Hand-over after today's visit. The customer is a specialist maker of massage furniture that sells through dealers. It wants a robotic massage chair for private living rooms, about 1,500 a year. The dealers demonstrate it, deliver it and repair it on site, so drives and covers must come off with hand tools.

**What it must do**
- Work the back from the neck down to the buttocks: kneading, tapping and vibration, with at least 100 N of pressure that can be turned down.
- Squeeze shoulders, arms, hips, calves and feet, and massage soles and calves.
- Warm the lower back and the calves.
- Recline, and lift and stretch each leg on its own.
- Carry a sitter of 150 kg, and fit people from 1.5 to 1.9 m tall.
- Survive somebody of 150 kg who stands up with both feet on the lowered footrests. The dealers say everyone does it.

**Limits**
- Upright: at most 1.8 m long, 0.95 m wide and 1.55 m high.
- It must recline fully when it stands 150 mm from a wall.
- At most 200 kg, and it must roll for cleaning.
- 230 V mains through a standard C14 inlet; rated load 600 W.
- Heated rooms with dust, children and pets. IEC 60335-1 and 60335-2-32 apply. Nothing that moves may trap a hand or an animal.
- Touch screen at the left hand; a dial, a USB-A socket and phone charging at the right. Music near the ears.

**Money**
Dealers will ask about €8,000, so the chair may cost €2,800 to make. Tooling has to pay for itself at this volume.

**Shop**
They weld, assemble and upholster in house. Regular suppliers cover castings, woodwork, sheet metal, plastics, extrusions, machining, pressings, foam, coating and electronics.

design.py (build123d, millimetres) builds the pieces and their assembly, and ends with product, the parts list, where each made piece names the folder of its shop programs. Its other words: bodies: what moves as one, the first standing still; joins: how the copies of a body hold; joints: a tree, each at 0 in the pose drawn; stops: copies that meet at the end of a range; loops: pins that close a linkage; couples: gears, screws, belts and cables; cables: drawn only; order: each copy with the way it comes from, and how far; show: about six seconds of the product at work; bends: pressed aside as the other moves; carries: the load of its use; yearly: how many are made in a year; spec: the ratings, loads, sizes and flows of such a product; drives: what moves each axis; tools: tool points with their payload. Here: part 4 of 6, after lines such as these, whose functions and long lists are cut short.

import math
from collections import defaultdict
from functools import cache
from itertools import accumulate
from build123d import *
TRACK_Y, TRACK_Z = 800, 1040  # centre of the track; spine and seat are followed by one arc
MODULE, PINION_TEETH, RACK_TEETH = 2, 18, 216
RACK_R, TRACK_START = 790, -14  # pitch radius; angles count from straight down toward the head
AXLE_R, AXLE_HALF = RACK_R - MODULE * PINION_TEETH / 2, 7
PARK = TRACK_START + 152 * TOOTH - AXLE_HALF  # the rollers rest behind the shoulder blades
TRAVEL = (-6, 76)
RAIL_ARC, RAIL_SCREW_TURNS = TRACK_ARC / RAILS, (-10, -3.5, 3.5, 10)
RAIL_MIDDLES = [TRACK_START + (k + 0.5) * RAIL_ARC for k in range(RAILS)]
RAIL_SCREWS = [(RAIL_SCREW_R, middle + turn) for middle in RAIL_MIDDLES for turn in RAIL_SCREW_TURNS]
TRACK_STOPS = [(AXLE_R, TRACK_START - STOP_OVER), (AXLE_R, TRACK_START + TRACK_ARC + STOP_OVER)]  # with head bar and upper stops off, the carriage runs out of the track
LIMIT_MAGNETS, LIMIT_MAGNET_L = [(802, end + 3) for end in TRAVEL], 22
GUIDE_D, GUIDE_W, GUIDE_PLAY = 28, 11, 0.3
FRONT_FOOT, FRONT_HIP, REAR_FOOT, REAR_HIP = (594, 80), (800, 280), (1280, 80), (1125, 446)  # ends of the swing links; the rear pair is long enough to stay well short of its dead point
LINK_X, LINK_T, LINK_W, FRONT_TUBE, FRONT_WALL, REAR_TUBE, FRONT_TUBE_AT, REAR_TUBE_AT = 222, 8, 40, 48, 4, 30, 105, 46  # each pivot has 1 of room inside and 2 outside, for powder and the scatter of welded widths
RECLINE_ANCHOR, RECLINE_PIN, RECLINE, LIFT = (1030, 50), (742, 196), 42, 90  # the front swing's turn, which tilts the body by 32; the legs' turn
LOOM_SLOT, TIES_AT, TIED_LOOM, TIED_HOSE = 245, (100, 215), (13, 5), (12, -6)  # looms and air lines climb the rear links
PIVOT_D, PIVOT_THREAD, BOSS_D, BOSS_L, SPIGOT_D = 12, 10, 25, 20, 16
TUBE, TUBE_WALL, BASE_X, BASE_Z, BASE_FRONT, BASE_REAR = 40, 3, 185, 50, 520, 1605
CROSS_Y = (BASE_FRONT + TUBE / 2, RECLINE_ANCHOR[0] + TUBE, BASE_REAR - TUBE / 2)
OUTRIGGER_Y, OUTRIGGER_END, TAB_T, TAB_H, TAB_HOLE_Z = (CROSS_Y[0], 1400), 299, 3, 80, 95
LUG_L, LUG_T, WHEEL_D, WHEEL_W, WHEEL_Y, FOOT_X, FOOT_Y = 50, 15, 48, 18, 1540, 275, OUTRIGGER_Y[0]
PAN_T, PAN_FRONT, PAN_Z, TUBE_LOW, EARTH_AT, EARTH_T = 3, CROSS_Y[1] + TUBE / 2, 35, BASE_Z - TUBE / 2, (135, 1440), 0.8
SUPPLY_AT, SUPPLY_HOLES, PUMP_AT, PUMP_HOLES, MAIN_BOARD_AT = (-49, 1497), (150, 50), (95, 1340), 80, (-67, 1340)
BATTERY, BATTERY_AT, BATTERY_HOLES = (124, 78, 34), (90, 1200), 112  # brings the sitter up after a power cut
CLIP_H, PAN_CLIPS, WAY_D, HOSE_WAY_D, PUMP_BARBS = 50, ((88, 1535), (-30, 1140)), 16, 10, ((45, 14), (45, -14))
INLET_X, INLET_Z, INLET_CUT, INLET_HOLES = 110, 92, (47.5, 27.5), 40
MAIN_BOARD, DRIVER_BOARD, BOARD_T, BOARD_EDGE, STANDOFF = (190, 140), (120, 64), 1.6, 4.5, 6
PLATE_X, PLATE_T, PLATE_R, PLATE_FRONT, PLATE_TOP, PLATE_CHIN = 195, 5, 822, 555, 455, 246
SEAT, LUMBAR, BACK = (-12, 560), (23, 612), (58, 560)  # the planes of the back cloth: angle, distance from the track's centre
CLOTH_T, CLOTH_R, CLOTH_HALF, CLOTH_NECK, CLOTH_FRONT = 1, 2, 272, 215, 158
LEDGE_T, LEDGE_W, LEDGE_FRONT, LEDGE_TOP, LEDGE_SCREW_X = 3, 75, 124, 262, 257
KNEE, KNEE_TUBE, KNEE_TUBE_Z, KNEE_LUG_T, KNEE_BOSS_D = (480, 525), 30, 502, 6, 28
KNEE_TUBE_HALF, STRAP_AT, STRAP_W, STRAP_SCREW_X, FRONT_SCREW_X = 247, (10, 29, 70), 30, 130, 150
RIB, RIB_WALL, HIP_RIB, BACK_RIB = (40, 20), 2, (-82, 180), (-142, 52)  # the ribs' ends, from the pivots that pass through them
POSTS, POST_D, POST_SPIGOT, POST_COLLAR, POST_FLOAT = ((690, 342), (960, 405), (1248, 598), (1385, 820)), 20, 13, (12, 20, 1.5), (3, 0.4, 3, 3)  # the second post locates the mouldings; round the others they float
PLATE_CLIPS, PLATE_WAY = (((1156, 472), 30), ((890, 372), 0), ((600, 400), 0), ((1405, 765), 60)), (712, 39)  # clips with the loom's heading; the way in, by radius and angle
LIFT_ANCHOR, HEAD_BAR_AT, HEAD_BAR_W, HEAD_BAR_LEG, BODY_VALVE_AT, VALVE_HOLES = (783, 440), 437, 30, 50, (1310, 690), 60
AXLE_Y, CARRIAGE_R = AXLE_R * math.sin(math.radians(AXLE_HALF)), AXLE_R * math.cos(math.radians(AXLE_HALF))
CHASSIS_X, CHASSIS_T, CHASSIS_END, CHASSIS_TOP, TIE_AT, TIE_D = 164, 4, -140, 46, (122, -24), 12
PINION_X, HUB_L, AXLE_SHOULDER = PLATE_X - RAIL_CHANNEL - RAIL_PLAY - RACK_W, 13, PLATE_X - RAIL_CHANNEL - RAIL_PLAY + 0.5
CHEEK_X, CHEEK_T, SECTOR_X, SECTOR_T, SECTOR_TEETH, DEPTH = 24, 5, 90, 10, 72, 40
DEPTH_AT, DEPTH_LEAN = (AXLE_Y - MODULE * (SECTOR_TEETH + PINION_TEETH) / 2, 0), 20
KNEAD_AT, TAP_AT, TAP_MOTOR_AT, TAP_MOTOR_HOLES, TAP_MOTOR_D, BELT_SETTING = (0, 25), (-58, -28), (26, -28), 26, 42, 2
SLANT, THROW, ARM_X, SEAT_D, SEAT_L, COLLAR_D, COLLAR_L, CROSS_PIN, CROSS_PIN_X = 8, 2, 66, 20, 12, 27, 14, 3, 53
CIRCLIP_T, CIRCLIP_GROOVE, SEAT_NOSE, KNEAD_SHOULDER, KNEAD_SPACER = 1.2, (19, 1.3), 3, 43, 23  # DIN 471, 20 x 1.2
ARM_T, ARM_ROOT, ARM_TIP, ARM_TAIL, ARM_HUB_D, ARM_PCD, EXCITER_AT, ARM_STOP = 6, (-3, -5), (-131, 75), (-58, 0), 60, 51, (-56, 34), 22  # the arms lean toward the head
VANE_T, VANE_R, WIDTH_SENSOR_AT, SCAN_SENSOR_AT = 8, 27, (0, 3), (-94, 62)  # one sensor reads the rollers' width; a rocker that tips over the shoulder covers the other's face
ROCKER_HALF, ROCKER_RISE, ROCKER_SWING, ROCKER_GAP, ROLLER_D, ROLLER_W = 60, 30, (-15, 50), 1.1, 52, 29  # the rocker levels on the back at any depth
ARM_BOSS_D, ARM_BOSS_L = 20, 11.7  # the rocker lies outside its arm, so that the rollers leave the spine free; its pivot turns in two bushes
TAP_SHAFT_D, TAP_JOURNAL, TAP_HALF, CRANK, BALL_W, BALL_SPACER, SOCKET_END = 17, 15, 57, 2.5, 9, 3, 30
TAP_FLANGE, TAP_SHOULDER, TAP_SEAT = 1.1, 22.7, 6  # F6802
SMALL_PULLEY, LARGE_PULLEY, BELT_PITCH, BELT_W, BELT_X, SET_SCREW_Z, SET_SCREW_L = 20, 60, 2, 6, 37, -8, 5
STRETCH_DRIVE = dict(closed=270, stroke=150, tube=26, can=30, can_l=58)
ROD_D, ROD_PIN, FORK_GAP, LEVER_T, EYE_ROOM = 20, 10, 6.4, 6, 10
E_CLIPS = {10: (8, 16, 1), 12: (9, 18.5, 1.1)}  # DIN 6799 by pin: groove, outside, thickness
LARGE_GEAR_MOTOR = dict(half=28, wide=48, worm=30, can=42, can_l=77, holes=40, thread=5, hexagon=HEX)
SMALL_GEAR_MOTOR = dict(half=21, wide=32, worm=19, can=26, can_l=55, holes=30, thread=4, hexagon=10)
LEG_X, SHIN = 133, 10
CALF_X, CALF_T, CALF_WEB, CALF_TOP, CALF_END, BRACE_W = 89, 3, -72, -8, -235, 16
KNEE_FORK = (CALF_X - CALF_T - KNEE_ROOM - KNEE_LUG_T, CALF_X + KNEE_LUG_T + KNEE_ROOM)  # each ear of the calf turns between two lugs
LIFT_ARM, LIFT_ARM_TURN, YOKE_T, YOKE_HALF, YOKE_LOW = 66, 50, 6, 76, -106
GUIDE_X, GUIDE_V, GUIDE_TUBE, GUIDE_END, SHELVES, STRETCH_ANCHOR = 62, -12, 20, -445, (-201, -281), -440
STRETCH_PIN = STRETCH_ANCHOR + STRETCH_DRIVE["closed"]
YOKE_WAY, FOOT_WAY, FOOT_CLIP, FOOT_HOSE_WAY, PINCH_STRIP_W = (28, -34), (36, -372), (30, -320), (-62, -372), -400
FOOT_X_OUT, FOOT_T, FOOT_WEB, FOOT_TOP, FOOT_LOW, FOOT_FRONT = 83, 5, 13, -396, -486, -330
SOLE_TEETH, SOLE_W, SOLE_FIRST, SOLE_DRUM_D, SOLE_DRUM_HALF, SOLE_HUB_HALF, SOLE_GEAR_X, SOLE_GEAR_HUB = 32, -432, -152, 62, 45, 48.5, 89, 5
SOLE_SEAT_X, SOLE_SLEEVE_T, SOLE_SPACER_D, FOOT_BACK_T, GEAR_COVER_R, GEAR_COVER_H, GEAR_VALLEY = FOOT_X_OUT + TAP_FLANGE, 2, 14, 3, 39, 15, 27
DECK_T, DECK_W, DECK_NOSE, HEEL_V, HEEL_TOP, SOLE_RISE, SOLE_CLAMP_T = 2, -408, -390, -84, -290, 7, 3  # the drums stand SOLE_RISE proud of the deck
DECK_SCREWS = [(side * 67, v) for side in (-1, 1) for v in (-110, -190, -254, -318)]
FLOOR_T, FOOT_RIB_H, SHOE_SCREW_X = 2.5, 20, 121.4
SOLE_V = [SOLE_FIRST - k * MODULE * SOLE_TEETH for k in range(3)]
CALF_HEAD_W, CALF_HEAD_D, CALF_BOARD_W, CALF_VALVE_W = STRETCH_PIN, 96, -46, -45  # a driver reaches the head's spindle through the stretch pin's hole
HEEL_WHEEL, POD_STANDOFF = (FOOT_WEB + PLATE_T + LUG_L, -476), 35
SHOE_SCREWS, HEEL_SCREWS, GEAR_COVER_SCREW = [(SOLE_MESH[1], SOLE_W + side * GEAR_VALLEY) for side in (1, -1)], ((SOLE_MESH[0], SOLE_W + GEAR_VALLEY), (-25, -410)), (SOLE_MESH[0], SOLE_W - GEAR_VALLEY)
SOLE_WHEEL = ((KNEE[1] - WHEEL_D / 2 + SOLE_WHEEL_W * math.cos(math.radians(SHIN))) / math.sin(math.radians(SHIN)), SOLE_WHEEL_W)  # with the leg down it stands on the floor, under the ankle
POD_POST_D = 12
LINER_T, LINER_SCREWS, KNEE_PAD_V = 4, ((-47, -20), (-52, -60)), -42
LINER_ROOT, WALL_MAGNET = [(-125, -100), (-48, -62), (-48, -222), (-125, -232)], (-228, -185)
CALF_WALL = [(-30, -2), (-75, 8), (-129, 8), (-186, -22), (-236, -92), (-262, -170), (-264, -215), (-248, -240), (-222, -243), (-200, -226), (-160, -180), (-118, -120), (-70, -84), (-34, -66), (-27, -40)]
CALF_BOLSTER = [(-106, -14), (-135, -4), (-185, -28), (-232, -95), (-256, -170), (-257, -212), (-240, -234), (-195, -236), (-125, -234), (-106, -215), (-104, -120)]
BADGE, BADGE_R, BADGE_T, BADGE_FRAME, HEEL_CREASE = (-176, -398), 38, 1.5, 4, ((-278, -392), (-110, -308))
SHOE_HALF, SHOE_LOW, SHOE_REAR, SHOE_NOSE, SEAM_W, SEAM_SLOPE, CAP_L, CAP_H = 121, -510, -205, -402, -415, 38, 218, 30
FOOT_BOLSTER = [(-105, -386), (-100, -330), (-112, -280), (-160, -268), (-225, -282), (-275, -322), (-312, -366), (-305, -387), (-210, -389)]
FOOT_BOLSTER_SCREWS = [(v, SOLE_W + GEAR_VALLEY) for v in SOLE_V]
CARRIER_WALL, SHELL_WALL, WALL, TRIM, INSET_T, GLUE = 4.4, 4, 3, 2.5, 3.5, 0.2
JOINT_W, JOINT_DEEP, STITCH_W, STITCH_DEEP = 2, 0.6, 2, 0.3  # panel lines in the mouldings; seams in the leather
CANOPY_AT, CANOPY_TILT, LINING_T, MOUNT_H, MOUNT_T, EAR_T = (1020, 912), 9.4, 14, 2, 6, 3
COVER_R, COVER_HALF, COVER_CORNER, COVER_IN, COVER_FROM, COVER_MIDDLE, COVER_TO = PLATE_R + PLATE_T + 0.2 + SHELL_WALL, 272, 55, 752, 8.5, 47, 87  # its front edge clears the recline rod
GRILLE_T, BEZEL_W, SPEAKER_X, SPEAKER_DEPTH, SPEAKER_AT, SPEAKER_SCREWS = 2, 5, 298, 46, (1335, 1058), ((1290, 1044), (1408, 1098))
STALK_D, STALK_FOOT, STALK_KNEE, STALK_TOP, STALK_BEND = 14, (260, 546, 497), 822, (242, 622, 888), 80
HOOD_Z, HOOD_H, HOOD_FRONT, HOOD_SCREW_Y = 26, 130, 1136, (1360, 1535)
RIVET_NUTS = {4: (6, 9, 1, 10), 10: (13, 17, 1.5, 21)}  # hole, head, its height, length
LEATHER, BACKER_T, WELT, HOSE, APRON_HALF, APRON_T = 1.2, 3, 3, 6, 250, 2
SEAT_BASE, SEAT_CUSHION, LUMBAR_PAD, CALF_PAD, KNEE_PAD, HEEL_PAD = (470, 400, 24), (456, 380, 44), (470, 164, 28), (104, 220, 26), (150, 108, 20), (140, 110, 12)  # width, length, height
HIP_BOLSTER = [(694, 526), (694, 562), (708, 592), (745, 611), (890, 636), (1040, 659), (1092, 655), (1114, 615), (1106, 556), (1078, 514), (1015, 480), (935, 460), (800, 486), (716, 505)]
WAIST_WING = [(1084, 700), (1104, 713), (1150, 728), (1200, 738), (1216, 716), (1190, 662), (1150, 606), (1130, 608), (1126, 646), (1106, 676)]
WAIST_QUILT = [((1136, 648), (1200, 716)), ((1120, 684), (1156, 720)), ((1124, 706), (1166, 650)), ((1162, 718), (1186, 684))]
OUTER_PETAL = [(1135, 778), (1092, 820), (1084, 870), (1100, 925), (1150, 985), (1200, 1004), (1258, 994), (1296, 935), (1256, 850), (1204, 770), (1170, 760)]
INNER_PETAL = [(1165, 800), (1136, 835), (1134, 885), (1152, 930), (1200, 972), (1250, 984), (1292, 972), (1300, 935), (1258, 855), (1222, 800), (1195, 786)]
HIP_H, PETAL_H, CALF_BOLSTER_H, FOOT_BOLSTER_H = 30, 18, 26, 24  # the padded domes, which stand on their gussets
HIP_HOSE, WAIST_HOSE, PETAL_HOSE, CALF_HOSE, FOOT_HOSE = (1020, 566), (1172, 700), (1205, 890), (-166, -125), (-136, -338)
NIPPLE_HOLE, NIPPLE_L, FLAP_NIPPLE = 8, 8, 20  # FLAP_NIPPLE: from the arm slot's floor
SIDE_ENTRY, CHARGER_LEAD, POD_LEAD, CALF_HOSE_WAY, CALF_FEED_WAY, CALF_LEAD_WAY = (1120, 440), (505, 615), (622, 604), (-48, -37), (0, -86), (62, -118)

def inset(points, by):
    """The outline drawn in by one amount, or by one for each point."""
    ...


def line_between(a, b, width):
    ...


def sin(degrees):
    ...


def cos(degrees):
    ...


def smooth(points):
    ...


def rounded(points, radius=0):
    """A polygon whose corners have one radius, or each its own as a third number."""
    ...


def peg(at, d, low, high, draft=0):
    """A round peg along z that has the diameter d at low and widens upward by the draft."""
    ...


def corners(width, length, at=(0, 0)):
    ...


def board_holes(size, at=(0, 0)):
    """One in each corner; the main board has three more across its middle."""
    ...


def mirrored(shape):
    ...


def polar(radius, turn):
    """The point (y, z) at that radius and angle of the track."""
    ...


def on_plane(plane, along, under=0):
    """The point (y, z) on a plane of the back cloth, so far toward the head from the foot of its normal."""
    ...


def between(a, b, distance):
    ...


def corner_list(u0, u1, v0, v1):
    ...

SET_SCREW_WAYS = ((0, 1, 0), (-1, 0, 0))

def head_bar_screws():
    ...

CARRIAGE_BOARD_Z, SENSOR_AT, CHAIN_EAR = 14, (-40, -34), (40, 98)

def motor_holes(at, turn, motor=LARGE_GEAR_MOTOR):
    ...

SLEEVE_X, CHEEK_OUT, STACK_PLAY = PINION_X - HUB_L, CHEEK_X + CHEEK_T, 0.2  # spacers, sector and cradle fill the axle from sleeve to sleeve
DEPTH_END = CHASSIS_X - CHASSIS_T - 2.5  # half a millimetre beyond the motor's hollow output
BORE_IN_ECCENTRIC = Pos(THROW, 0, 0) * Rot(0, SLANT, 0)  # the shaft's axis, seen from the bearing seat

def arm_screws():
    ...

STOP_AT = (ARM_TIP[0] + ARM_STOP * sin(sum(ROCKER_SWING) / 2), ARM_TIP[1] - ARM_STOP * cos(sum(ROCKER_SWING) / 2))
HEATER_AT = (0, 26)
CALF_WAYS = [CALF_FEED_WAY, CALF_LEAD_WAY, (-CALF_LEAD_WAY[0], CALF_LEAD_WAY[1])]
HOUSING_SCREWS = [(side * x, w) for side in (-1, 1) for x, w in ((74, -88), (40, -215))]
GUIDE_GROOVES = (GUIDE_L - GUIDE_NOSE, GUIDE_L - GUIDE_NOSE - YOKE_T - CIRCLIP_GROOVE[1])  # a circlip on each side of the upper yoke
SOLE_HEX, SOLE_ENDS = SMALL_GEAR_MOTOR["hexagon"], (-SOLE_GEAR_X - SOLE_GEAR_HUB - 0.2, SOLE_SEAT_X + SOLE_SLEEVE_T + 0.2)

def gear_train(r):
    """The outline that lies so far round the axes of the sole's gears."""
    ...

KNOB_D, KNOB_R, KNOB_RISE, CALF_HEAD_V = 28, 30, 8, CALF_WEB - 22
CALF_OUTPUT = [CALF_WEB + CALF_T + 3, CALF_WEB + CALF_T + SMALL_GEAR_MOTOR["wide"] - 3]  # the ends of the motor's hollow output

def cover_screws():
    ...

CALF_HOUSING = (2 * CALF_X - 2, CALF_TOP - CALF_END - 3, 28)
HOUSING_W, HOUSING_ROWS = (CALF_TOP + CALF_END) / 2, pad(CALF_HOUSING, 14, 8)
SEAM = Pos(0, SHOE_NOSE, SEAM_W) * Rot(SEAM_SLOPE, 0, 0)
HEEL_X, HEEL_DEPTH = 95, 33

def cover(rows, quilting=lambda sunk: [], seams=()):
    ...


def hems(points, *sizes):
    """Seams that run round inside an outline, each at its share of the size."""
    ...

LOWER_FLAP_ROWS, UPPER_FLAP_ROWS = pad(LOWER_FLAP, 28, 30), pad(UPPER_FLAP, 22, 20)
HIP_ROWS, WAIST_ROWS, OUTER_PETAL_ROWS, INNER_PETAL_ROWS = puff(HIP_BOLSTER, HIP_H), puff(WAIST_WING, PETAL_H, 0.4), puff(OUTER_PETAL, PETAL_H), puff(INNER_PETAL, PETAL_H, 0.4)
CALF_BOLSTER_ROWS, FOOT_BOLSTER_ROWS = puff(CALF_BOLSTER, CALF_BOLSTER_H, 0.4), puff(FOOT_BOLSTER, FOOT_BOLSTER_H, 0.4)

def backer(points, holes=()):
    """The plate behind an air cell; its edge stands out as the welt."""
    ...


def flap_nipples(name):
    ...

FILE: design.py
def flap_middle(width):
    """How far a flap's middle lies from the arm slot's floor."""
    return width / 2 + WELT + 2.5


def make_lower_arm_airbag():
    return cover(LOWER_FLAP_ROWS)


def make_lower_arm_backer():
    return backer(LOWER_FLAP_ROWS[0][1], [(*at, NIPPLE_HOLE) for at in flap_nipples("Lower")])


def make_upper_arm_airbag():
    return cover(UPPER_FLAP_ROWS)


def make_upper_arm_backer():
    return backer(UPPER_FLAP_ROWS[0][1], [(*at, NIPPLE_HOLE) for at in flap_nipples("Upper")])


@cache
def make_right_hip_airbag():
    return cover(HIP_ROWS, seams=hems(HIP_BOLSTER, 0.92))


def make_left_hip_airbag():
    return mirrored(make_right_hip_airbag())


def make_hip_backer():
    return backer(HIP_BOLSTER, [(*HIP_HOSE, NIPPLE_HOLE)])


@cache
def make_right_waist_airbag():
    return cover(WAIST_ROWS, seams=[line_between(*ends, STITCH_W) for ends in WAIST_QUILT])


def make_left_waist_airbag():
    return mirrored(make_right_waist_airbag())


def make_waist_backer():
    return backer(WAIST_WING, [(*WAIST_HOSE, NIPPLE_HOLE)])


def make_right_outer_shoulder_airbag():
    """The inner cell rides on its crown, and gets its air through the hole."""
    with BuildPart() as cell:
        add(cover(OUTER_PETAL_ROWS))
        add(peg(PETAL_HOSE, NIPPLE_HOLE, 1, PETAL_H + 1), mode=Mode.SUBTRACT)
    return cell.part


def make_left_outer_shoulder_airbag():
    return mirrored(make_right_outer_shoulder_airbag())


def make_outer_shoulder_backer():
    return backer(OUTER_PETAL, [(*PETAL_HOSE, NIPPLE_HOLE)])


def make_right_inner_shoulder_airbag():
    return cover(INNER_PETAL_ROWS)


def make_left_inner_shoulder_airbag():
    return mirrored(make_right_inner_shoulder_airbag())


def make_inner_shoulder_backer():
    return backer(INNER_PETAL, [(*PETAL_HOSE, NIPPLE_HOLE)])


@cache
def make_right_calf_airbag():
    return cover(CALF_BOLSTER_ROWS, seams=hems(CALF_BOLSTER, 0.92))


def make_left_calf_airbag():
    return mirrored(make_right_calf_airbag())


def make_calf_liner():
    """A steel wing of the calf frame: it bears the air cell's push, and carries the calf wall."""
    with BuildPart() as liner:
        with BuildSketch():
            add([smooth(inset(CALF_WALL, -1.5)), smooth(inset(CALF_BOLSTER, -1)), rounded(LINER_ROOT, 8)])
            for u, v, d in [(*CALF_HOSE, NIPPLE_HOLE), (*CALF_HOSE_WAY, HOSE_WAY_D), *((*at, 5) for at in LINER_SCREWS)]:
                with Locations((u, v)):
                    Circle(d / 2, mode=Mode.SUBTRACT)
        extrude(amount=LINER_T, dir=(0, 0, 1))
    return liner.part


@cache
def make_right_foot_airbag():
    return cover(FOOT_BOLSTER_ROWS, seams=hems(FOOT_BOLSTER, 0.88, 0.66))


def make_left_foot_airbag():
    return mirrored(make_right_foot_airbag())


def make_foot_backer():
    """Steel: it bears the air cell's push, and is the floor of the gear case."""
    clear = [*((v, SOLE_W, 27) for v in SOLE_V[1:]), *((*at, POD_POST_D + 7) for at in (*SHOE_SCREWS, HEEL_SCREWS[0]))]
    with BuildPart() as back:
        with BuildSketch():
            add([smooth(inset(FOOT_BOLSTER, -WELT)), gear_train(GEAR_COVER_R + 2), rounded(corner_list(SOLE_V[-1] - 16, SOLE_V[0] + 30, SOLE_W, FOOT_TOP + 26))])
            for u, v, d in [(*FOOT_HOSE, NIPPLE_HOLE), *((*at, 4.5) for at in (*FOOT_BOLSTER_SCREWS, GEAR_COVER_SCREW)), *clear]:
                with Locations((u, v)):
                    Circle(d / 2, mode=Mode.SUBTRACT)
            with Locations((SOLE_FIRST, SOLE_W)):
                RectangleRounded(39, 39, 4.5, mode=Mode.SUBTRACT)  # round the motor's screws
        extrude(amount=FOOT_BACK_T, dir=(0, 0, 1))
    return back.part


# ---------------------------------------------------------------- putting it together
# Every bench works in a side view: u backward, v up, h across toward the sitter's left. A side s is 1 (left) or -1 (right).
PLACES, BODIES, JOINS, JOINTS, LOOPS, COUPLES, DRIVES = defaultdict(list), defaultdict(list), [], [], [], [], []
SIDE_VIEW, SIDES, HAND = Plane.YZ.location, (1, -1), {1: "Left", -1: "Right"}
FORE, AFT, UP, DOWN = (-1, 0, 0), (1, 0, 0), (0, 1, 0), (0, -1, 0)
SCREW_NAMES = {"ISO7380": "Button screw M", "ISO7045": "Pan screw M", "TAPPING": "Tapping screw "}
SCREWS, GROMMETS, NIPPLES = {}, {}, {}
PINS = {"Rod pin": (ROD_PIN, ROD_D + 0.1), "Knee pin": (PIVOT_D, KNEE_FORK[1] + KNEE_LUG_T - KNEE_FORK[0] + 0.2), "Anchor pin": (PIVOT_D, EYE_ROOM + 2 * LINK_T + 0.1)}  # diameter, grip
NUTS, WASHERS = {4: (7, 3.2), 6: (10, 5.2), 10: (16, 8.4)}, {4: (4.3, 12, 1), 5: (5.3, 15, 1)}
PULLEYS = {"Small": (SMALL_PULLEY, 5, 3), "Large": (LARGE_PULLEY, TAP_JOURNAL, 4)}  # teeth, bore, set screws


def out(s):
    return 0, 0, s


def toward(angle):
    return cos(angle), sin(angle), 0


def heading(a, b):
    return math.degrees(math.atan2(b[1] - a[1], b[0] - a[0]))


def layer(s, h, t, at=(0, 0), turn=0):
    """The place of a flat piece, t thick, whose inner face lies h from the middle."""
    return Pos(*at, s * h - t * (s < 0)) * Rot(Z=turn)


def facing(s, h, at=(0, 0), turn=0):
    """The place of a piece whose z points out to side s, h from the middle."""
    return Pos(*at, s * h) * Rot(Z=turn) * Rot(X=90 - 90 * s)


def inward(s, h, at=(0, 0), turn=0):
    return facing(-s, -h, at, turn)


def aimed(h, at, angle, spin=0):
    """The place of a piece whose z lies in the side view at that angle, and whose x lies across."""
    return Plane((*at, h), x_dir=(0, 0, 1), z_dir=toward(angle)).location * Rot(Z=spin)


def upright(x, y, z):
    return aimed(x, (y, z), 90)


def numbers(vector):
    return [round(value, 5) for value in vector]


def axis_of(place):
    return Plane(place).z_dir


class Bench:
    """A group that is built aside: its pieces in the order in which they go on."""

    def __init__(self, name, body, frame=SIDE_VIEW):
        self.name, self.body, self.frame, self.steps = name, body, frame, []

    def way(self, direction):
        return numbers(Plane(self.frame).from_local_coords(Vector(direction)) - self.frame.position)

    def put(self, piece, *spots, way=None, travel=40, body=None, too=False, **joins):
        """Each copy comes from way, or along its own z; too: in one step with the piece before. Other words name a join to the copies given."""
        steps, copies = {}, []
        for spot in spots:
            PLACES[piece].append(self.frame * spot)
            copies.append(f"{piece}-{len(PLACES[piece])}")
            BODIES[body or self.body].append(copies[-1])
            JOINS.extend([copies[-1], other, kind] for kind, others in joins.items() for other in others)
            steps.setdefault(tuple(self.way(way or axis_of(spot))), []).append(copies[-1])
        if too:
            self.steps[-1]["put"] = self.steps[-1]["put"] + copies
        else:
            self.steps += [{"put": names, "from": list(direction), "travel": travel} for direction, names in steps.items()]
        return copies

    def brought(self, *moves):
        """The last step comes by several straight moves, given from its place outward."""
        self.steps[-1] = {"put": self.steps[-1]["put"], "path": [self.way(move) for move in moves]}

    def screws(self, standard, d, length, *spots, body=None):
        name = f"{SCREW_NAMES[standard]}{d}x{length}"
        SCREWS[name] = standard, d, length
        return self.put(name, *spots, travel=length + 1, body=body)

    def grommets(self, hole, panel, sheet, *spots):
        name = f"Grommet {hole}x{panel}"
        GROMMETS[name] = hole, hole - 3 - (hole == WAY_D), panel
        self.put(name, *spots, travel=panel + 5, snap=sheet)

    def clips(self, t, *spots):
        """Loom clips that stand on a sheet, each screwed on from behind."""
        self.put("Loom clip", *spots, travel=20)
        self.screws("TAPPING", 4.2, 16, *(spot * Pos(0, 0, -t) * Rot(X=180) for spot in spots))

    def capped(self, d, spot, body):
        """A large washer, screwed onto a spindle's end."""
        self.put(f"Large washer M{d}", spot, travel=8, body=body)
        self.screws("ISO7380", d, 10, spot * Pos(0, 0, WASHERS[d][2]), body=body)

    def pulley(self, size, at, body):
        (_, bore, screw), spot = PULLEYS[size], facing(-1, -BELT_X, at)
        pulley = self.put(f"{size} pulley", spot, way=out(1), body=body)
        self.put(f"Set screw M{screw}", *(spot * Plane(Vector(0, 0, SET_SCREW_Z) + Vector(way) * (bore / 2 + SET_SCREW_L), z_dir=way).location for way in SET_SCREW_WAYS), travel=SET_SCREW_L + 1, body=body)
        return pulley

    def take(self, group, way, travel):
        self.steps += [{"group": group.name, "steps": group.steps}, {"put": ["@" + group.name], "from": self.way(way), "travel": travel}]

    def joint(self, name, kind, on, moves, spot, **more):
        place = self.frame * spot
        JOINTS.append({"name": name, "type": kind, "on": on, "moves": moves, "at": numbers(place.position), "axis": numbers(axis_of(place)), **more})

    def loop(self, a, b, spot, **more):
        place = self.frame * spot
        LOOPS.append({"between": [a, b], "at": numbers(place.position), "axis": numbers(axis_of(place)), **more})

    def board(self, piece, size, spot):
        """A board on brass standoffs; spot lies on the face that carries it."""
        holes = [spot * Pos(*at) for at in board_holes(size)]
        self.put("Board standoff", *holes, travel=8)
        board = self.put(piece, spot * Pos(0, 0, STANDOFF), travel=30)
        self.screws("ISO7045", 3, 6, *(hole * Pos(0, 0, STANDOFF + BOARD_T) for hole in holes))
        return board

    def gear_motor(self, size, spot, shaft, turn, way, travel):
        """A worm gear motor whose hexagon stands at turn."""
        case = self.put(f"{size} gear motor", spot, way=way, travel=travel)
        return case + self.put(f"{size} gear motor output", spot * Rot(Z=turn), body=shaft, too=True)

    def pinned(self, piece, spot, body=None, clip_turn=0):
        """A headed pin with its E-clip."""
        d, grip = PINS[piece]
        self.put(piece, spot, travel=grip + 6, body=body)
        clip = spot * Pos(0, 0, -grip - E_CLIPS[d][2] - 0.025) * Rot(Z=clip_turn)
        self.put(f"E-clip for {d}", clip, way=-Plane(clip).x_dir, travel=14, body=body)

    def actuator(self, piece, name, sizes, spot, reach, *path):
        """Hung on its rear eye at spot, with the rod run out to reach."""
        case = self.put(f"{piece} actuator", spot, body=f"{name} actuator")
        self.brought(*path)
        rod = self.put(f"{piece} actuator rod", spot * Pos(0, 0, reach - sizes["closed"]), body=f"{name} rod", too=True)
        self.joint(f"{name} anchor", "hinge", self.body, f"{name} actuator", spot * Rot(X=90))
        self.joint(f"{name} stroke", "slide", f"{name} actuator", f"{name} rod", spot * Pos(0, 0, 100), range=[round(sizes["closed"] - reach), round(sizes["closed"] + sizes["stroke"] - reach)])
        return case + rod


def drive(joint, by, rated, peak, speed):
    DRIVES.append({"joint": joint, "by": by, "rated": rated, "peak": peak, "speed": speed, "brake": False})


def base_frame():
    frame = Bench("base frame", "base")
    rail = lambda s: aimed(s * BASE_X, (BASE_FRONT, BASE_Z), 0, 180)
    rails, arms = {1: frame.put("Base rail", rail(1))}, {}
    ties = frame.put("Base cross tube", *(Pos(y, BASE_Z, TUBE / 2 - BASE_X) for y in CROSS_Y), way=UP, travel=60, weld=rails[1])
    rails[-1] = frame.put("Base rail", rail(-1), way=out(-1), weld=ties)
    for s in SIDES:
        for y in OUTRIGGER_Y:
            arm = arms[s, y] = frame.put("Outrigger", facing(s, BASE_X + TUBE / 2, (y, BASE_Z), 90 - 90 * s), weld=rails[s])
            frame.put("Outrigger tab", layer(s, OUTRIGGER_END, TAB_T, (y, TUBE_LOW)), way=out(s), weld=arm)
        frame.put("Pivot lug", *(layer(s, BASE_X + TUBE / 2, LUG_T, *at) for at in ((FRONT_FOOT, 0), (REAR_FOOT, 0), ((WHEEL_Y, WHEEL_D / 2), 180))), way=out(s), weld=rails[s])
    frame.put("Anchor lug", *(layer(s, EYE_ROOM / 2, LINK_T, RECLINE_ANCHOR) for s in SIDES), way=FORE, weld=ties[1:2])
    frame.put("Base pan", upright(0, 0, PAN_Z), travel=60, weld=rails[1] + rails[-1] + ties[1:])
    frame.put("Inlet plate", aimed(INLET_X, (BASE_REAR, INLET_Z), 0, 180), weld=ties[2:])
    for s in SIDES:
        frame.put("Rivet nut", *(upright(s * BASE_X, y, BASE_Z + TUBE / 2) for y in HOOD_SCREW_Y), travel=12, crimp=rails[s])
        frame.put("Foot rivet nut", aimed(s * FOOT_X, (FOOT_Y, TUBE_LOW), 270), travel=24, crimp=arms[s, FOOT_Y])
    return frame


def base():
    bench = Bench("base", "base")
    bench.steps = base_frame().steps
    on_pan, under_pan = lambda x, y: upright(x, y, PAN_Z + PAN_T), lambda x, y: aimed(x, (y, PAN_Z), 270)
    for s in SIDES:
        leveller = Bench(f"{HAND[s].lower()} levelling foot", "base")
        leveller.put("Levelling foot", upright(s * FOOT_X, FOOT_Y, 0))
        leveller.put("Nut M10", aimed(s * FOOT_X, (FOOT_Y, TUBE_LOW - RIVET_NUTS[10][2]), 270), way=UP, travel=35)
        bench.take(leveller, DOWN, 25)
        bench.put("Wheel", facing(s, BASE_X + TUBE / 2 + LUG_T + 1, (WHEEL_Y, WHEEL_D / 2)))
        bench.put("Wheel axle", facing(s, BASE_X + TUBE / 2 + LUG_T, (WHEEL_Y, WHEEL_D / 2)))
    bench.put("Power supply", on_pan(*SUPPLY_AT), travel=60)
    bench.screws("ISO7380", 4, 8, *(under_pan(*at) for at in corners(*SUPPLY_HOLES, SUPPLY_AT)))
    bench.put("Air pump", on_pan(*PUMP_AT), travel=60)
    bench.screws("ISO7380", 4, 8, *(under_pan(PUMP_AT[0] + s * PUMP_HOLES / 2, PUMP_AT[1]) for s in SIDES))
    bench.put("Battery", on_pan(*BATTERY_AT), travel=60)
    bench.screws("ISO7380", 4, 8, *(under_pan(BATTERY_AT[0] + s * BATTERY_HOLES / 2, BATTERY_AT[1]) for s in SIDES))
    earth = on_pan(*EARTH_AT)
    bench.put("Earth lock washer", earth)
    bench.put("Earth lug", earth * Pos(0, 0, EARTH_T))
    bench.screws("ISO7045", 4, 10, earth * Pos(0, 0, 2 * EARTH_T))
    bench.put("Nut M4", under_pan(*EARTH_AT), travel=8)
    bench.board("Main board", MAIN_BOARD, on_pan(*MAIN_BOARD_AT))
    bench.clips(PAN_T, *(on_pan(*at) for at in PAN_CLIPS))
    inlet = aimed(INLET_X, (BASE_REAR + TAB_T, INLET_Z), 0, 180)
    socket = bench.put("Mains inlet", inlet)
    bench.screws("ISO7045", 3, 6, *(inlet * Pos(0, s * INLET_HOLES / 2, 3) for s in SIDES))
    bench.put("Inlet boot", inlet * Pos(0, 0, -TAB_T), way=FORE, travel=22, press=socket)
    return bench


def swing(end, foot, hip, tube_at):
    name, turn, middle = f"{end.lower()} swing", heading(foot, hip), between(foot, hip, tube_at)
    bench = Bench(name, name)
    tube = bench.put(f"{end} swing tube", Pos(*middle, -LINK_X))
    if end == "Front":
        bench.put("Recline lever", Pos(*middle, -LEVER_T / 2) * Rot(Z=heading(middle, RECLINE_PIN)), travel=LINK_X + 10, weld=tube)
    links = {s: bench.put(f"{end} link", layer(s, LINK_X, LINK_T, foot, turn), way=out(s), weld=tube) for s in SIDES}
    for s in SIDES:
        bench.put("Link bush", *(inward(s, LINK_X, at) for at in (foot, hip)), travel=12, press=links[s])
        if end == "Rear":
            ties = bench.put("Cable tie", *(aimed(s * LINK_X, between(foot, hip, along), turn, 90 - 90 * s) for along in TIES_AT), tie=links[s])
            bench.steps[-1] = {"put": ties, "in_place": "tied"}
    return bench


def body_frame():
    frame = Bench("body frame", "body")
    outer = PLATE_X + PLATE_T
    plates = {s: frame.put("Side plate", layer(s, PLATE_X, PLATE_T), way=out(s)) for s in SIDES[:1]}
    knee = frame.put("Knee tube", Pos(PLATE_FRONT - KNEE_TUBE / 2, KNEE_TUBE_Z, -KNEE_TUBE_HALF), way=FORE, weld=plates[1])
    ties = frame.put("Belly tube", Pos(PLATE_FRONT + KNEE_TUBE / 2, PLATE_CHIN - KNEE_TUBE / 2, -outer), way=DOWN, weld=plates[1])
    strut = frame.put("Seat strut", Pos(*polar(PLATE_R + RIB[1] / 2, 0.5)) * Rot(Z=0.5), way=DOWN, weld=plates[1])
    ties += frame.put("Back strap", *(aimed(0, polar(PLATE_R, turn), turn - 90) for turn in STRAP_AT), weld=plates[1])
    plates[-1] = frame.put("Side plate", layer(-1, PLATE_X, PLATE_T), way=out(-1), weld=knee + ties + strut)
    lugs = {(s, k, x): frame.put("Knee lug", Pos(0, 0, s * LEG_X) * layer(k, x, KNEE_LUG_T, KNEE), way=FORE, weld=knee) for s in SIDES for k in SIDES for x in KNEE_FORK}
    for s in SIDES:
        for piece, pivots, toward_sitter, more in (("Hip rib", (FRONT_HIP, LIFT_ANCHOR), LIFT_ANCHOR, strut), ("Back rib", (REAR_HIP,), (TRACK_Y, TRACK_Z), [])):
            pivot_bosses = frame.put("Pivot boss", *(facing(s, outer, at) for at in pivots), weld=plates[s])
            frame.put(piece, aimed(s * (outer + RIB[1] / 2), pivots[0], heading(pivots[0], toward_sitter), 90), way=out(s), weld=plates[s] + pivot_bosses + more)
        frame.put("Side post", *(facing(s, PLATE_X, at) for at in POSTS), weld=plates[s])
        frame.put("Seat ledge", aimed(s * (PLATE_X + LEDGE_W / 2), on_plane(LUMBAR, 0, CLOTH_T + LEDGE_T), LUMBAR[0] + 90, 90), weld=plates[s])
        mount = frame.put("Canopy mount", CANOPY * Pos(0, 0, MOUNT_H + MOUNT_T * (s < 0)) * Rot(Y=90 - 90 * s), way=out(s), weld=plates[s])
        frame.put("Speaker ear", layer(s, SPEAKER_X, EAR_T), way=UP, weld=mount)
    frame.put("Stalk socket", upright(*STALK_FOOT), way=out(1), weld=knee)
    for (s, k, x), lug in lugs.items():
        frame.put("Knee bush", Pos(0, 0, s * LEG_X) * (inward(k, x, KNEE) if x > CALF_X else facing(k, x + KNEE_LUG_T, KNEE)), press=lug)
        frame.brought((0, 0, 7 * k * (-1 if x > CALF_X else 1)), (-40, 0, 0))
    return frame

def massage_arm(s, shaft):
    """One arm on its slanted eccentric; shaft is the place of the kneading shaft's end, with x toward the thin side."""
    name, seat = f"{HAND[-s].lower()} arm", shaft * BORE_IN_ECCENTRIC.inverse()
    bench = Bench(name, name, CARRIAGE * seat * Rot(Z=90 * s) * Rot(X=90 - 90 * s))
    rocker, face = f"{HAND[-s].lower()} rocker", SEAT_L / 2
    hub = bench.put("Arm hub", facing(s, face, turn=90 - 90 * s))
    bench.put("Arm bearing outer ring", facing(s, -face), press=hub)
    ring = bench.put("Arm bearing inner ring", facing(s, -face), body="knead shaft", too=True)
    eccentric = bench.put("Eccentric", facing(s, 0, turn=-90), way=out(-s), body="knead shaft", press=ring)
    bench.put("Circlip", facing(s, face + 0.05), travel=8, body="knead shaft", snap=eccentric)
    blade = Bench(f"{name} blade", name, bench.frame)
    arm = blade.put("Massage arm", layer(s, face, ARM_T))
    boss = blade.put("Arm boss", inward(s, face, ARM_TIP), weld=arm)
    blade.put("Knee bush", facing(s, face + ARM_T, ARM_TIP), travel=12, press=arm)
    blade.put("Knee bush", inward(s, face - ARM_BOSS_L, ARM_TIP), travel=12, press=boss)
    bench.take(blade, out(s), 40)
    bench.screws("ISO7380", 4, 12, *(facing(s, face + ARM_T, at) for at in arm_screws()))
    bench.put("Exciter", facing(s, face + ARM_T, EXCITER_AT), travel=10)
    boomerang = Bench(rocker, rocker, bench.frame * Pos(*ARM_TIP))
    low = face + ARM_T + ROCKER_GAP
    boomerang.put("Rocker", layer(s, low, ARM_T))
    boomerang.put("Roller heater", inward(s, low, HEATER_AT), travel=10)
    for k in SIDES:
        at, wheel = (-k * ROCKER_HALF, ROCKER_RISE), Bench(f"{rocker} roller {k + 2}", rocker, boomerang.frame)
        spot = inward(s, low - 0.5 - ROLLER_W / 2, at)
        roller = wheel.put("Massage roller", spot)
        wheel.put("Rocker bush", spot * Pos(0, 0, ROLLER_W / 2 - 6), spot * Pos(0, 0, 1 - ROLLER_W / 2) * Rot(X=180), travel=20, press=roller)
        boomerang.take(wheel, out(-s), 40)
        boomerang.put("Roller axle", inward(s, low, at))
        boomerang.put("Nut M6", facing(s, low + ARM_T, at), travel=8)
    if s < 0:
        bench.put("Scan sensor", inward(s, face, SCAN_SENSOR_AT), travel=10)
    bench.take(boomerang, out(s), 40)
    bench.put("Rocker pivot", inward(s, low, ARM_TIP), body=rocker)
    bench.put("Nut M10", facing(s, low + ARM_T, ARM_TIP), travel=12, body=rocker)
    bench.put("Stop screw", facing(s, face + ARM_T, STOP_AT), travel=25)
    bench.put("Nut M6", inward(s, face, STOP_AT), travel=8)
    bench.joint(name, "hinge", "knead shaft", name, facing(1, 0))
    bench.joint(rocker, "hinge", name, rocker, facing(1, 0, ARM_TIP), range=list(ROCKER_SWING), holds_by="load")
    return bench, eccentric


def tap_rod(bench, s, arm):
    """A ball-ended rod from the crank of the tapping shaft to the arm's tail."""
    name, ball = f"{HAND[-s].lower()} tap rod", BALL_SPACER + BALL_W / 2
    tail, crank = bench.frame.inverse() * arm.frame * inward(s, SEAT_L / 2, ARM_TAIL), facing(s, TAP_HALF, (TAP_AT[0] + s * CRANK, TAP_AT[1]))
    top, low = ((end * Pos(0, 0, ball)).position for end in (tail, crank))
    rod, across = Bench(name, name, bench.frame), (low - top).cross(Axis.Z.direction)
    socket = Plane(low, x_dir=across, z_dir=low - top).location
    rod.put("Male rod end", Plane(top, x_dir=across, z_dir=top - low).location)
    rod.put("Male rod end ball", tail * Pos(0, 0, ball), body=arm.body, too=True)
    rod.put("Nut M6", socket * Pos(0, 0, -SOCKET_END - NUTS[6][1]), travel=18)  # jammed against the female end, it locks the rod's length
    rod.put("Female rod end", socket, travel=15)
    rod.put("Female rod end ball", crank * Pos(0, 0, ball), body="tap shaft", too=True)
    bench.take(rod, FORE, 60)
    for end, body in ((crank, "tap shaft"), (tail, arm.body)):
        bench.put("Ball spacer", end, way=FORE, body=body)
        bench.screws("ISO7380", 6, 20, end * Pos(0, 0, BALL_SPACER + BALL_W), body=body)
    bench.joint(name, "ball", arm.body, name, Plane(top, z_dir=top - low).location)
    bench.loop("tap shaft", name, Pos(low), type="ball")


def cradle():
    bench, face = Bench("cradle", "cradle", CARRIAGE), CHEEK_X + CHEEK_T

    def bearing_cheek(group, piece, s):
        cheek_copy, seat = group.put(piece, layer(s, CHEEK_X, CHEEK_T)), facing(s, CHEEK_X - TAP_FLANGE, TAP_AT)
        group.put("Tapping bearing outer ring", seat, way=out(-s), travel=10, press=cheek_copy)
        return group.put("Tapping bearing inner ring", seat, body="tap shaft", too=True)

    other = Bench("right cheek", "cradle", CARRIAGE)
    rings = bearing_cheek(bench, "Motor cheek", 1) + bearing_cheek(other, "Cradle cheek", -1)
    bench.put("Tapping shaft", Pos(*TAP_AT), way=out(-1), body="tap shaft", press=rings)
    knead_motor = bench.gear_motor("Large", Pos(*KNEAD_AT), "knead shaft", 0, UP, 100)
    bench.take(other, out(-1), 50)
    bench.screws("ISO7380", 5, 12, *(facing(s, face, at) for s in SIDES for at in motor_holes(KNEAD_AT, 0)))
    motor = Pos(*TAP_MOTOR_AT, CHEEK_X) * Rot(Z=90)
    tap_motor = bench.put("Tapping motor", motor, way=out(-1), travel=90) + bench.put("Tapping motor rotor", motor, body="tap rotor", too=True)
    bench.screws("ISO7380", 4, 10, *(motor * Pos(s * TAP_MOTOR_HOLES / 2, 0, CHEEK_T) for s in SIDES))
    pulleys = bench.pulley("Small", TAP_MOTOR_AT, "tap rotor") + bench.pulley("Large", TAP_AT, "tap shaft")
    belt = bench.put("Tapping belt", Pos(0, 0, BELT_X))
    bench.steps[-1] = {"put": belt, "in_place": "wound"}  # slipped over the flanges with the motor slid in
    knead_shaft = bench.put("Kneading shaft", Pos(*KNEAD_AT), travel=120, body="knead shaft")
    output = LARGE_GEAR_MOTOR["wide"] / 2 - 2.7
    bench.put("Proximity sensor", facing(-1, face, WIDTH_SENSOR_AT), travel=10)
    for piece, s, x in (("Kneading spacer", 1, output), ("Vane spacer", -1, output), ("Width vane", -1, output + KNEAD_SPACER - VANE_T - STACK_PLAY)):
        bench.put(piece, facing(s, x, KNEAD_AT), travel=60, body="knead shaft")
    for s in SIDES:
        end = facing(s, ARM_X, KNEAD_AT, -90)
        arm, eccentric = massage_arm(s, end)
        bench.take(arm, out(s), 90)
        bench.put("Spring pin", aimed(s * CROSS_PIN_X, (KNEAD_AT[0] - COLLAR_D / 2 + 0.5, KNEAD_AT[1]), 0), body="knead shaft", press=knead_shaft + eccentric)
        tap_rod(bench, s, arm)
    bench.joint("knead", "hinge", "cradle", "knead shaft", Pos(*KNEAD_AT), after={"depth": 0, "travel": 0})
    bench.joint("tap", "hinge", "cradle", "tap shaft", Pos(*TAP_AT), after={"depth": 0, "travel": 0})
    bench.joint("tap rotor", "hinge", "cradle", "tap rotor", Pos(*TAP_MOTOR_AT))
    COUPLES.append({"follows": "tap rotor", "drive": "tap", "between": pulleys, "belt": belt[0]})
    drive("knead", knead_motor, 7, 10, 168)
    drive("tap", tap_motor, 0.5, 0.85, 3600)  # 0.18 N m at 1,800 rpm through 3:1; the peak is what the bridge's 3.6 A give
    return bench


def carriage():
    bench, wall = Bench("carriage", "carriage", CARRIAGE), aimed(0, (CHASSIS_END, 0), 0, 180)
    driven, idle, inner = (-AXLE_Y, 0), (AXLE_Y, 0), CHASSIS_X - CHASSIS_T
    motor_x, phase = inner - LARGE_GEAR_MOTOR["wide"] / 2, -90 - AXLE_HALF
    chassis = bench.put("Carriage chassis", wall)
    bench.put("Guide bush", *(inward(s, inner, at) for s in SIDES for at in (driven, idle)), travel=15, press=chassis)
    bench.board("Driver board", DRIVER_BOARD, wall * Pos(0, CARRIAGE_BOARD_Z, CHASSIS_T))
    bench.grommets(WAY_D, CHASSIS_T, chassis, inward(-1, inner, CHAIN_EAR))
    bench.put("Track sensor", facing(-1, CHASSIS_X, SENSOR_AT), travel=8)
    travel_motor = bench.gear_motor("Travel", Pos(*driven, -motor_x), "drive axle", phase, UP, 100)
    bench.screws("ISO7380", 5, 12, *(facing(-1, CHASSIS_X, at) for at in motor_holes(driven, 0)))
    depth_motor = bench.gear_motor("Depth", facing(-1, -motor_x, DEPTH_AT, 180 - DEPTH_LEAN), "depth pinion", -DEPTH_LEAN, UP, 100)
    bench.screws("ISO7380", 5, 12, *(facing(1, CHASSIS_X, at) for at in motor_holes(DEPTH_AT, -DEPTH_LEAN)))
    bench.put("Depth spindle", Pos(*DEPTH_AT, SECTOR_X), way=out(-1), travel=60, body="depth pinion")
    bench.put("Pinion spacer", Pos(*DEPTH_AT, SECTOR_X + SECTOR_T), way=out(-1), body="depth pinion")
    depth_pinion = bench.put("Depth pinion", Pos(*DEPTH_AT, SECTOR_X), way=out(-1), body="depth pinion")
    for end in (inward(1, SECTOR_X, DEPTH_AT), facing(1, DEPTH_END, DEPTH_AT)):
        bench.capped(5, end, "depth pinion")
    bench.put("Carriage axle", Pos(*driven) * Rot(Z=phase), travel=400, body="drive axle")
    bench.take(cradle(), UP, 220)
    hub = Bench("sector", "cradle", CARRIAGE)
    sector = hub.put("Depth sector", layer(1, SECTOR_X, SECTOR_T, idle, 180))
    hub.put("Sector hub", inward(1, SECTOR_X, idle), weld=sector)
    bench.take(hub, AFT, 120)
    bench.put("Carriage axle", Pos(*idle), travel=400, body="cradle")
    for piece, s, x in (("Short spacer", 1, SECTOR_X + SECTOR_T), ("Long spacer", -1, CHEEK_OUT)):  # they pass through the bushes
        bench.put(piece, facing(s, x + STACK_PLAY / 2, idle), travel=170, body="cradle")
    bench.put("Tie rod", Pos(*TIE_AT), way=AFT)
    bench.screws("ISO7380", 6, 16, *(facing(s, CHASSIS_X, TIE_AT) for s in SIDES))
    pinions = bench.put("Travel pinion", *(facing(s, PINION_X, driven, phase) for s in SIDES), body="drive axle")
    bench.put("Axle sleeve", *(facing(s, PINION_X, idle) for s in SIDES), body="cradle")
    bench.put("Guide wheel", *(facing(s, AXLE_SHOULDER + GUIDE_W / 2 + 0.25, at) for s in SIDES for at in (driven, idle)))
    bench.frame = SIDE_VIEW
    bench.joint("travel", "hinge", "body", "carriage", Pos(TRACK_Y, TRACK_Z), range=[round(end - PARK, 1) for end in TRAVEL])
    bench.frame = CARRIAGE
    bench.joint("drive axle", "hinge", "carriage", "drive axle", Pos(*driven))
    bench.joint("depth", "hinge", "carriage", "cradle", facing(-1, 0, idle), range=[0, DEPTH])
    bench.joint("depth pinion", "hinge", "carriage", "depth pinion", Pos(*DEPTH_AT))
    COUPLES.append({"follows": "drive axle", "drive": "travel", "ratio": 2 * RACK_R / MODULE / PINION_TEETH, "between": [pinions[1], f"Track rail-{1 + int((PARK + AXLE_HALF - TRACK_START) / RAIL_ARC)}"]})
    COUPLES.append({"follows": "depth pinion", "drive": "depth", "ratio": SECTOR_TEETH / PINION_TEETH, "between": depth_pinion + sector})
    drive("travel", travel_motor, 300, 430, 3.8)  # 7 N m on pinions of 18 mm radius, 52 mm/s along the rack
    drive("depth", depth_motor, 40, 56, 20)  # 10 N m through 4:1
    return bench


def body():
    bench, outer = Bench("body", "body"), PLATE_X + PLATE_T
    bench.steps = body_frame().steps
    for s in SIDES:
        bench.put("Track rail", *(inward(s, PLATE_X, (TRACK_Y, TRACK_Z), middle - 90) for middle in RAIL_MIDDLES), travel=60)
    bench.screws("TAPPING", 4.2, 16, *(facing(s, outer, polar(*at)) for s in SIDES for at in RAIL_SCREWS))
    bench.take(carriage(), UP, 200)
    bench.steps[-1]["turn"] = {"at": [0, TRACK_Y, TRACK_Z], "axis": [1, 0, 0], "angle": 52}  # it is driven in from the head's end
    bench.put("Stop screw", *(inward(s, PLATE_X, polar(*at)) for s in SIDES for at in TRACK_STOPS), travel=20)
    bench.put("Limit magnet", *(inward(1, PLATE_X, polar(*at)) for at in LIMIT_MAGNETS), travel=20)
    for s in SIDES:
        bench.put("Valve group", facing(s, outer, BODY_VALVE_AT, 90 + 90 * s), travel=100)
        bench.screws("ISO7380", 4, 10, *(inward(s, PLATE_X, (BODY_VALVE_AT[0] + k * VALVE_HOLES / 2, BODY_VALVE_AT[1])) for k in SIDES))
        bench.clips(PLATE_T, *(facing(s, outer, at, turn - 90) for at, turn in PLATE_CLIPS))
        bench.grommets(WAY_D, PLATE_T, [f"Side plate-{1 + (s < 0)}"], facing(s, outer, polar(*PLATE_WAY)))
        bench.grommets(WAY_D, EAR_T, [f"Speaker ear-{1 + (s < 0)}"], facing(s, SPEAKER_X + EAR_T, SPEAKER_AT))
    bench.put("Head bar", aimed(0, on_plane(BACK, HEAD_BAR_AT, CLOTH_T), BACK[0] - 90), way=toward(BACK[0] + 90), travel=70)
    bench.screws("ISO7380", 5, 10, *(facing(s, outer, at) for s in SIDES for at in head_bar_screws()))
    bench.put("Seat apron", aimed(0, (PLATE_FRONT - KNEE_TUBE, 0), 180), way=UP, travel=70, glue=["Knee tube-1"])
    bench.put("Front cover", aimed(0, (PLATE_FRONT, 0), 180), glue=["Side plate-1", "Side plate-2"])  # on foam tape
    bench.screws("ISO7380", 4, 8, *(aimed(s * FRONT_SCREW_X, (PLATE_FRONT - WALL, PLATE_CHIN - KNEE_TUBE / 2), 180) for s in SIDES))
    cover_place = aimed(0, (TRACK_Y, TRACK_Z), COVER_MIDDLE - 90)
    bench.put("Back cover", cover_place, travel=300)
    bench.screws("ISO7380", 5, 10, *(cover_place * spot for spot in cover_screws()))
    return bench


def calf(name, frame, s):
    bench, web = Bench(name, name, frame), aimed(0, (CALF_WEB, 0), 0, 180)
    front = lambda x, w: aimed(x, (CALF_WEB, w), 180)
    behind = lambda x, w: aimed(x, (CALF_WEB + CALF_T, w), 0)
    channel, outer = bench.put("Calf frame", web), CALF_X + LINER_T
    yokes = bench.put("Calf yoke", *(upright(0, 0, w) for w in (CALF_TOP - YOKE_T, YOKE_LOW)), way=AFT, travel=100, weld=channel)
    bench.put("Calf brace", upright(0, 0, CALF_END), way=DOWN, weld=channel)
    for k in SIDES:
        bench.put("Knee boss", facing(k, CALF_X), weld=channel)
    bench.put("Stretch tab", aimed(0, (GUIDE_V + LEVER_T / 2, 0), 180), way=AFT, weld=yokes[1:])
    bench.put("Lift lever", layer(s, CALF_X, LEVER_T), way=out(s), weld=channel)
    liners = {k: bench.put("Calf liner", layer(k, CALF_X, LINER_T), way=out(k), weld=channel) for k in SIDES}
    bench.grommets(WAY_D, CALF_T, channel, *(front(*at) for at in CALF_WAYS))
    bench.grommets(HOSE_WAY_D, YOKE_T, yokes[1:], *(upright(k * YOKE_WAY[0], YOKE_WAY[1], YOKE_LOW + YOKE_T) for k in SIDES))
    for k in SIDES:
        bench.grommets(HOSE_WAY_D, CALF_T + LINER_T, channel + liners[k], facing(k, outer, CALF_HOSE_WAY))
        wall = Bench(f"{name} {HAND[k].lower()} wall", name, frame)
        skin = wall.put(f"{HAND[k]} calf wall", Pos(0, 0, k * outer))
        wall.put("Magnet", facing(k, outer, WALL_MAGNET), way=out(-k), travel=15, glue=skin, magnet=liners[k])
        bench.take(wall, out(k), 40)
        bench.screws("TAPPING", 4.2, 16, *(inward(k, CALF_X - CALF_T, at) for at in LINER_SCREWS))
        bench.brought((0, 0, -52 * k), (150, 0, 0))
    bench.put("Valve group", behind(0, CALF_VALVE_W), travel=100)
    bench.screws("ISO7380", 4, 8, *(front(k * VALVE_HOLES / 2, CALF_VALVE_W) for k in SIDES))
    head, motor = f"{name} head", aimed(0, (CALF_WEB + CALF_T + SMALL_GEAR_MOTOR["wide"] / 2, CALF_HEAD_W), 180)
    by = bench.gear_motor("Small", motor, head, 0, AFT, BRACE_W)
    bench.brought((BRACE_W + 1, 0, 0), (0, -120, 0))
    bench.screws("ISO7380", 4, 10, *(front(*at) for at in corners(SMALL_GEAR_MOTOR["holes"], SMALL_GEAR_MOTOR["holes"], (0, CALF_HEAD_W))))
    disc = aimed(0, (CALF_HEAD_V, CALF_HEAD_W), 180)
    bench.put("Calf spindle", aimed(0, (CALF_HEAD_V + WALL, CALF_HEAD_W), 0), way=FORE, travel=60, body=head)
    bench.put("Calf head", disc, body=head)
    bench.screws("ISO7380", 4, 12, disc, body=head)
    bench.capped(4, aimed(0, (CALF_OUTPUT[1] + 0.5, CALF_HEAD_W), 0), head)
    bench.joint(head, "hinge", name, head, motor)
    drive(head, by, 2, 4, 180)
    bench.board("Driver board", DRIVER_BOARD, front(0, CALF_BOARD_W))
    housing = bench.put("Calf housing", front(0, HOUSING_W), travel=200)
    bench.screws("TAPPING", 4.2, 16, *(behind(*at) for at in HOUSING_SCREWS))
    for k in SIDES:
        bench.put("Guide tube", upright(k * GUIDE_X, GUIDE_V, GUIDE_END), way=DOWN, travel=280)
        for z, way in zip(GUIDE_GROOVES, (UP, AFT)):
            bench.put("Circlip", upright(k * GUIDE_X, GUIDE_V, GUIDE_END + z + 0.05), way=way, snap=[f"Guide tube-{len(PLACES['Guide tube'])}"])
        air_cell(bench, "Calf", k, CALF_X, liners[k], (name, k))
        bench.brought((0, 0, -12 * k), (-170, 0, 0))
    cushion, lined = front(0, HOUSING_W) * Pos(0, 0, CALF_HOUSING[2]), Bench(f"{name} pad", name, frame)
    upholster(lined, "Calf pad", cushion, housing, "glue", heated=CALF_PAD[2])
    lined.put("Calf cloth", cushion, way=AFT, glue=lined.steps[0]["put"])
    bench.take(lined, FORE, 170)
    upholster(bench, "Knee pad", upright(0, KNEE_PAD_V, CALF_TOP), yokes[:1], "glue")
    return bench


def foot(name, frame, s):
    bench, inner = Bench(name, name, frame), FOOT_X_OUT - FOOT_T
    web = bench.put("Foot web", aimed(0, (FOOT_WEB + PLATE_T, 0), 180))
    bench.put("Pivot boss", aimed(0, (FOOT_WEB, STRETCH_ANCHOR), 180), weld=web)
    shelves = bench.put("Foot shelf", *(upright(0, 0, w) for w in SHELVES), way=FORE, weld=web)
    cheeks = {k: bench.put("Foot cheek", layer(k, inner, FOOT_T), way=out(k), weld=web) for k in SIDES}
    on_deck = aimed(0, (SOLE_V[1], DECK_W), 90, 90)
    bench.put("Sole deck", on_deck * Pos(0, 0, -DECK_T), travel=130, weld=cheeks[1] + cheeks[-1])
    floor = bench.put("Foot floor", upright(0, 0, FOOT_LOW - FLOOR_T), way=DOWN, weld=web + cheeks[1] + cheeks[-1])
    rib = bench.put("Foot rib", aimed(0, (SOLE_WHEEL[0] + LINK_W / 2 + FOOT_T, FOOT_LOW - FLOOR_T), 180), way=DOWN, weld=floor)
    bench.put("Pivot lug", layer(-s, 0, LUG_T, SOLE_WHEEL, 180), way=DOWN, weld=floor + rib)
    bench.put("Pivot lug", *(layer(k, FOOT_X_OUT - LUG_T, LUG_T, HEEL_WHEEL, -90) for k in SIDES), way=AFT, weld=web)
    for k in SIDES:
        bench.put("Pod post", *(facing(k, inner, at) for at in (*SHOE_SCREWS, *HEEL_SCREWS)), travel=10, weld=cheeks[k])
    for k in SIDES:
        bench.grommets(HOSE_WAY_D, FOOT_T, cheeks[k], facing(k, FOOT_X_OUT, FOOT_HOSE_WAY))
    bench.grommets(WAY_D, PLATE_T, web, aimed(FOOT_WAY[0], (FOOT_WEB, FOOT_WAY[1]), 180))
    bench.clips(PLATE_T, aimed(FOOT_CLIP[0], (FOOT_WEB, FOOT_CLIP[1]), 180))
    bench.put("Pinch strip", aimed(0, (FOOT_WEB + PLATE_T, PINCH_STRIP_W), 0), glue=web)
    for shelf, w in zip(shelves, SHELVES):
        bench.put("Guide bush", *(upright(k * GUIDE_X, GUIDE_V, w + YOKE_T) for k in SIDES), travel=15, press=[shelf])
    stretch = f"{HAND[s].lower()} stretch"
    drive(stretch, bench.actuator("Stretch", stretch, STRETCH_DRIVE, upright(0, GUIDE_V, STRETCH_ANCHOR), STRETCH_DRIVE["closed"], (-45, 0, 0), (0, 300, 0)), 750, 1000, 15)
    bench.put("Pivot screw", aimed(0, (FOOT_WEB - BOSS_L, STRETCH_ANCHOR), 180), travel=320)
    shafts, gears = [f"{name} roller {k + 1}" for k in range(len(SOLE_V))], []
    axes, rings = [Pos(v, SOLE_W) * Rot(Z=180 / SOLE_TEETH * (k % 2)) for k, v in enumerate(SOLE_V)], {}
    by = bench.gear_motor("Small", axes[0] * Pos(0, 0, inner - SMALL_GEAR_MOTOR["wide"] / 2) * Rot(X=180), shafts[0], 0, FORE, 330)
    bench.screws("ISO7380", 4, 10, *(facing(1, FOOT_X_OUT, at) for at in corners(SMALL_GEAR_MOTOR["holes"], SMALL_GEAR_MOTOR["holes"], (SOLE_FIRST, SOLE_W))))
    for axis, body in zip(axes, shafts):
        for j in SIDES:
            bench.put("Sole bearing outer ring", axis * inward(j, SOLE_SEAT_X), way=out(j), travel=12, press=cheeks[j])
            rings[body, j] = bench.put("Sole bearing inner ring", axis * inward(j, SOLE_SEAT_X), body=body, too=True)
        bench.put("Sole roller", axis, body=body)
        bench.brought((0, 0, -3), (0, -SOLE_RISE - DECK_T - 2, 0), (-300, 0, 0))
        bench.put("Sole shaft", axis * Pos(0, 0, SOLE_ENDS[0]), way=out(-1), travel=200, body=body)
        bench.put("Sole spacer", *(axis * facing(j, SOLE_HUB_HALF + 0.3) for j in SIDES if j < 0 or body != shafts[0]), travel=60, body=body)
        bench.joint(body, "hinge", name, body, axis)
    drive(shafts[0], by, 2, 4, 180)
    bench.put("Sole cloth", on_deck, travel=130)
    bench.put("Sole clamp", on_deck * Pos(0, 0, CLOTH_T), travel=130)
    bench.screws("TAPPING", 4.2, 9.5, *(upright(*at, DECK_W + CLOTH_T + SOLE_CLAMP_T) for at in DECK_SCREWS))
    upholster(bench, "Heel pad", aimed(0, (HEEL_V, HEEL_TOP - HEEL_PAD[1] / 2 - 2), 180), [f"Sole deck-{len(PLACES['Sole deck'])}"], "glue")
    for k in SIDES:
        bag = Bench(f"{name} {HAND[k].lower()} airbag", name, frame)
        air_cell(bag, "Foot", k, FOOT_X_OUT, bag.put("Foot backer", layer(k, FOOT_X_OUT, FOOT_BACK_T)), (name, k))
        bench.take(bag, out(k), 80)
        bench.screws("ISO7380", 4, 8, *(facing(k, FOOT_X_OUT + FOOT_BACK_T, at) for at in FOOT_BOLSTER_SCREWS))
    for k, (axis, body) in enumerate(zip(axes, shafts)):
        gears += bench.put("Sole gear", axis * facing(-1, SOLE_GEAR_X), body=body, press=rings[body, -1])
        bench.put("Sole sleeve", axis * facing(1, SOLE_SEAT_X), body=body, press=rings[body, 1])
        for j, end in zip(SIDES, SOLE_ENDS[::-1]):
            bench.capped(4, axis * facing(j, abs(end)), body)
        if k:
            COUPLES.append({"follows": body, "drive": shafts[k - 1], "ratio": -1, "between": [gears[k], gears[k - 1]]})
    bench.put("Sole gear cover", Pos(0, SOLE_W, 0) * facing(-1, FOOT_X_OUT + FOOT_BACK_T) * Pos(0, -SOLE_W, 0))
    bench.screws("ISO7380", 4, 10, facing(-1, FOOT_X_OUT + FOOT_BACK_T + TRIM, GEAR_COVER_SCREW))
    for k, x, at in ((1, FOOT_X_OUT, HEEL_WHEEL), (-1, FOOT_X_OUT, HEEL_WHEEL), (-s, LUG_T, SOLE_WHEEL)):
        bench.put("Wheel", facing(k, x + 1, at))
        bench.put("Wheel axle", facing(k, x, at))
    pod, sole = Bench(f"{name} pod", name, frame), upright(0, 0, SHOE_LOW)
    lower = pod.put("Shoe", sole)
    pod.put("Toe cap", upright(0, 0, 0) * SEAM, glue=lower)
    pod.put("Toe trim", sole, way=FORE, glue=lower)
    for k in SIDES:
        pod.put(f"{HAND[k]} shoe scoop", sole, way=out(k), glue=lower)
    bench.take(pod, FORE, 220)
    for k in SIDES:
        bench.screws("ISO7380", 5, 12, *(facing(k, SHOE_SCREW_X, at) for at in SHOE_SCREWS))
        heel = bench.put(f"{HAND[k]} heel cover", Pos(0, 0, k * HEEL_X), way=out(k), travel=50)
        bench.screws("ISO7380", 5, 12, *(facing(k, FOOT_X_OUT + POD_STANDOFF + TRIM, at) for at in HEEL_SCREWS))
        if k == s:
            bench.put("Badge", layer(k, HEEL_X + HEEL_DEPTH + GLUE, BADGE_T, BADGE), way=out(k), glue=heel)
    return bench


def leg(s):
    side, frame = HAND[s].lower(), SIDE_VIEW * Pos(*KNEE, s * LEG_X) * Rot(Z=-SHIN)
    bench, shoe_bench = calf(f"{side} calf", frame, s), foot(f"{side} foot", frame, s)
    bench.joint(f"{side} stretch", "slide", bench.body, shoe_bench.body, aimed(0, (GUIDE_V, SHELVES[1]), 270), range=[0, STRETCH_DRIVE["stroke"]])
    bench.take(shoe_bench, DOWN, 300)
    bench.pinned("Rod pin", aimed(0, (GUIDE_V + ROD_D / 2 + 0.05, STRETCH_PIN), 0), f"{side} stretch rod")
    bench.loop(f"{side} stretch rod", bench.body, aimed(0, (GUIDE_V, STRETCH_PIN), 0))
    return bench
